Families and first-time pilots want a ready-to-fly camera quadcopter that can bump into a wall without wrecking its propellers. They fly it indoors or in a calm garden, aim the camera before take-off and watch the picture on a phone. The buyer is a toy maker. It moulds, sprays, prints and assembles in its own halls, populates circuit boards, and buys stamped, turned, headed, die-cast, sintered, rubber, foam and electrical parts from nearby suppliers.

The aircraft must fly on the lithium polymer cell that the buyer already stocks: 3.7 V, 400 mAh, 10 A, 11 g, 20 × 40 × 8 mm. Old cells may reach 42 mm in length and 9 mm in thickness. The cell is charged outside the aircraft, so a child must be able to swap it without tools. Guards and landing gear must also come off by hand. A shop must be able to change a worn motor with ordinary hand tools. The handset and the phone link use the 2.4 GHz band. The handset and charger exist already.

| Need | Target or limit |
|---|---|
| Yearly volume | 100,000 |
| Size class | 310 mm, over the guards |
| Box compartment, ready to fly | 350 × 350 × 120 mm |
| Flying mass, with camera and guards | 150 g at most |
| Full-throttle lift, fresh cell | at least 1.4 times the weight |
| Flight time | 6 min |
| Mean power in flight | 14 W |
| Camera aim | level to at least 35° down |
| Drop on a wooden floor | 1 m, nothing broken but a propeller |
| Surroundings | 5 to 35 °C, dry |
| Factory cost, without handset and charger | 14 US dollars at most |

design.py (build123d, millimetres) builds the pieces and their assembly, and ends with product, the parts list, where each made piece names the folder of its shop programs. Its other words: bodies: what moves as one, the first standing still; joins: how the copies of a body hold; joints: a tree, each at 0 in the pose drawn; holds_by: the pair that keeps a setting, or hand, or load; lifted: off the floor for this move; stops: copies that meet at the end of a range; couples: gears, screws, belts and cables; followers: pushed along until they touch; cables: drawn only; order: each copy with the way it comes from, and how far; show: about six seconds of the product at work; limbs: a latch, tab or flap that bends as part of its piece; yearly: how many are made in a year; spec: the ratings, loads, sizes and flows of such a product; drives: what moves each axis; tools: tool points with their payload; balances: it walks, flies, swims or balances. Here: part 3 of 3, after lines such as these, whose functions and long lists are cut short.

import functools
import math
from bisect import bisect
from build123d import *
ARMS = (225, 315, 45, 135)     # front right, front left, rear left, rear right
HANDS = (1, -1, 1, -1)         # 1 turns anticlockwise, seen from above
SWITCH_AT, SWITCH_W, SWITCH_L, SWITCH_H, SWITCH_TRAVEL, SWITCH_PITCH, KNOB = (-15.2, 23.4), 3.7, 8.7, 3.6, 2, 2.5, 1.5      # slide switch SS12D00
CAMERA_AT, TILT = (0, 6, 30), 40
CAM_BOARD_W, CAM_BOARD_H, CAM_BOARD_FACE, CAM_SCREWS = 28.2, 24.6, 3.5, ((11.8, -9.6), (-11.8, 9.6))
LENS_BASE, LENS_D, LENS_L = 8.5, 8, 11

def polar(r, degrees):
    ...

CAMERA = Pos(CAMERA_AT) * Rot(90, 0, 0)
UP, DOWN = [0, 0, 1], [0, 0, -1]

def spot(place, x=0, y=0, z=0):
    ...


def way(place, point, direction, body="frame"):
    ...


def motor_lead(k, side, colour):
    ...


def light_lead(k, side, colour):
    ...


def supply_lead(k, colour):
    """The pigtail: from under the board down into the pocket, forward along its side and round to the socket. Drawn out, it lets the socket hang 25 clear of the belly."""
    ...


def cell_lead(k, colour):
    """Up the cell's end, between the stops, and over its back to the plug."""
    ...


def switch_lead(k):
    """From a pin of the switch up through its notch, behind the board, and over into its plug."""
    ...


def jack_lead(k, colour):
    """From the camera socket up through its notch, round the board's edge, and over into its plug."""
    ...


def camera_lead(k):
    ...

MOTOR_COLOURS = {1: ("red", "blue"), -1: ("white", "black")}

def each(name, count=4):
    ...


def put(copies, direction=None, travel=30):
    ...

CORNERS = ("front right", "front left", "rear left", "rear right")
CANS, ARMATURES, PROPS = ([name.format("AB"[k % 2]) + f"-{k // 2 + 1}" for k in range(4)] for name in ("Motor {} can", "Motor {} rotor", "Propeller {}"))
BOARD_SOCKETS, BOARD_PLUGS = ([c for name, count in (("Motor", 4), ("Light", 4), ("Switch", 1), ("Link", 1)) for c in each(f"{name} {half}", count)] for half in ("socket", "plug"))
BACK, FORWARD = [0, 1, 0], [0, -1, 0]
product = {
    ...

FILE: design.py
    "tools": [{"on": "Lens module-1", "at": spot(CAMERA, 0, 0, CAM_BOARD_FACE + LENS_L), "payload_kg": 0}],      # it carries its own camera and nothing else
    "balances": True,
    # Rails
    #   VBAT 3.7 V, 4.7 A hovering, 8.6 A at most: cell (10 A, its protection board trips on a short) > plug and socket (9 A) > 22 AWG pigtail > flight board J1.
    #   The slide switch pulls the gates of Q6 and Q7 low through J12; with it off or unplugged, the motors and all else are cut from the cell.
    #   VM 3.7 V, 8 A: VBAT > main MOSFET Q6 > motors.
    #   VSW 3.7 V, 0.6 A at most: VBAT > fuse F1 (1 A) > MOSFET Q7 > lights, camera and U5.
    #   +3V0, 40 mA: VSW > regulator U5 > controller U1, gyro U2, barometer U3, receiver U4 with its wire aerial.
    #   Camera +3V3, 300 mA: VSW > boost converter (3.96 V, from 2.5 V up) > regulator, both on the camera board; it feeds the regulators for +2V8 and +1V2.
    # Loads
    #   Motors: VM > J2 to J5 (2 A) > a 28 AWG pair along each arm > MOSFETs Q1 to Q4 with flywheel diodes > a 20 milliohm shunt each. No brakes or encoders.
    #     A blocked motor would draw 6 A. U1 reads each shunt every millisecond, trims that motor's duty to 2 A, and stops all four once one has stood for 0.3 s.
    #   Lights, 10 mA each: MOSFET Q5 and a resistor each > J6 to J9 > a 32 AWG pair along each arm.
    #   Camera: J10 > link plug > socket in the belly > plug > three wires (VSW, ground, trigger) with slack for door and tilt > grommet > camera board > flex > lens module.
    "cables": [
        *[motor_lead(k, side, colour) for k in range(4) for side, colour in zip((1, -1), MOTOR_COLOURS[HANDS[k]])],
        *[light_lead(k, side, colour) for k in range(4) for side, colour in ((1, "yellow"), (-1, "white"))],
        cell_lead(0, "red"), cell_lead(1, "black"),
        supply_lead(0, "red"), supply_lead(1, "black"), switch_lead(0), switch_lead(1),
        *[jack_lead(k, colour) for k, colour in enumerate(("red", "black", "yellow"))],
        *[camera_lead(k) for k in range(3)],
        {"d": 0.2, "finish": "#b87020 plastic", "through": [way(CAMERA * Pos(0, -CAM_BOARD_H / 2, CAM_BOARD_FACE), *q, "camera") for q in (
            ((0, (CAM_BOARD_H - LENS_BASE) / 2, 0.3), (0, -1, 0)), ((0, 0.2, 0.3), (0, -1, 0)), ((0, -0.7, -0.6), DOWN), ((0, 0.3, -1.6), (0, 1, 0)), ((0, 1.6, -1.6), (0, 1, 0)))]},
    ],
    "order": [
        put("Lower shell-1"), put("Battery door-1", UP, 50), put("Cell cushion-1", UP, 40), put(["Power switch-1", "Switch knob-1"], UP, 40), put(each("Arm light"), UP), put("Camera socket-1", UP),
        put("Camera bracket-1", DOWN, 10), put(each("Bracket screw", 2), UP, 40), put("Cell-1", UP, 40),
        {"group": "coupling", "steps": [put("Battery socket-1"), put("Battery plug-1", BACK, 10)]}, put("@coupling", UP, 40),
        {"group": "bay", "steps": [put("Battery bay-1"), put("Cell buffer-1", BACK, 10)]}, put("@bay", UP, 40),
        {"group": "board", "steps": [put("Flight board-1"), put([*BOARD_SOCKETS, "Aerial-1"], UP), put("Barometer foam-1", UP)]},
        put("@board", UP), put(each("Board screw"), UP),
        *[step for k, c in enumerate(CORNERS) for step in (
            {"group": f"{c} drive", "steps": [put(f"Motor carrier-{k + 1}"), put(f"Bush-{2 * k + 1}", DOWN, 10), put(f"Bush-{2 * k + 2}", UP, 10),
                                             {"group": f"{c} motor", "steps": [put([CANS[k], ARMATURES[k]]), put(f"Pinion-{k + 1}", DOWN, 10)]}, put(f"@{c} motor", UP)]},
            put(f"@{c} drive", UP))],
        *[step for k, c in enumerate(CORNERS) for step in (
            {"group": f"{c} gear", "steps": [put(f"Spur gear-{k + 1}"), put(f"Rotor shaft-{k + 1}", UP, 10)]}, put(f"@{c} gear", DOWN, 35))],
        put(each("Propeller sleeve"), UP), put(BOARD_PLUGS, UP),
        # The upper shell passes over the sleeves, and the pods' screws through the gears: it comes off again for a new motor, and no knurl is disturbed.
        put("Upper shell-1", UP, 40), put(each("Shell screw", 14), DOWN), put(each("Gear cover"), DOWN), put(each("Cover screw", 8), DOWN),
        {"group": "camera", "steps": [
            put("Camera front-1"), put("Lens bezel-1", FORWARD, 10),
            {"group": "sensor", "steps": [put("Camera board-1"), put("Lens module-1", FORWARD, 10), put("Aerial-2", BACK, 10)]}, put("@sensor", BACK),
            put("Camera back-1", BACK), put("Lead grommet-1", BACK, 10), put(each("Camera screw", 2), BACK), put("Friction ring-1", [-1, 0, 0], 10)]},
        put("@camera", [1, 0, 0], 50), put("Pivot screw-1", [-1, 0, 0], 15), put("Bracket cap-1", [-1, 0, 0], 15), put("Camera plug-1", DOWN, 10),
        put(PROPS, UP), put(each("Propeller screw"), UP),
        *[put(f"Guard-{k + 1}", [*polar(1, a), 0], 25) for k, a in enumerate(ARMS)],
        put(each("Guard bar"), UP, 15),
        put(each("Skid", 2), DOWN, 15),
    ],
    "show": [
        {"move": {"switch": SWITCH_TRAVEL}, "seconds": 0.4},
        {"light": True, "seconds": 0.3},
        {"move": {f"{c} rotor": 720 for c in CORNERS}, "seconds": 1.3, "steady": True},
        {"move": {**{f"{c} rotor": 2880 for c in CORNERS}, "camera tilt": TILT}, "seconds": 2, "steady": True},
        {"move": {**{f"{c} rotor": 5040 for c in CORNERS}, "camera tilt": 0}, "seconds": 2, "steady": True},
    ],
    "spec": {"size": [310, 310, 110], "grams": 138, "volts": 3.7, "watts": 14, "run_hours": 0.1},
}
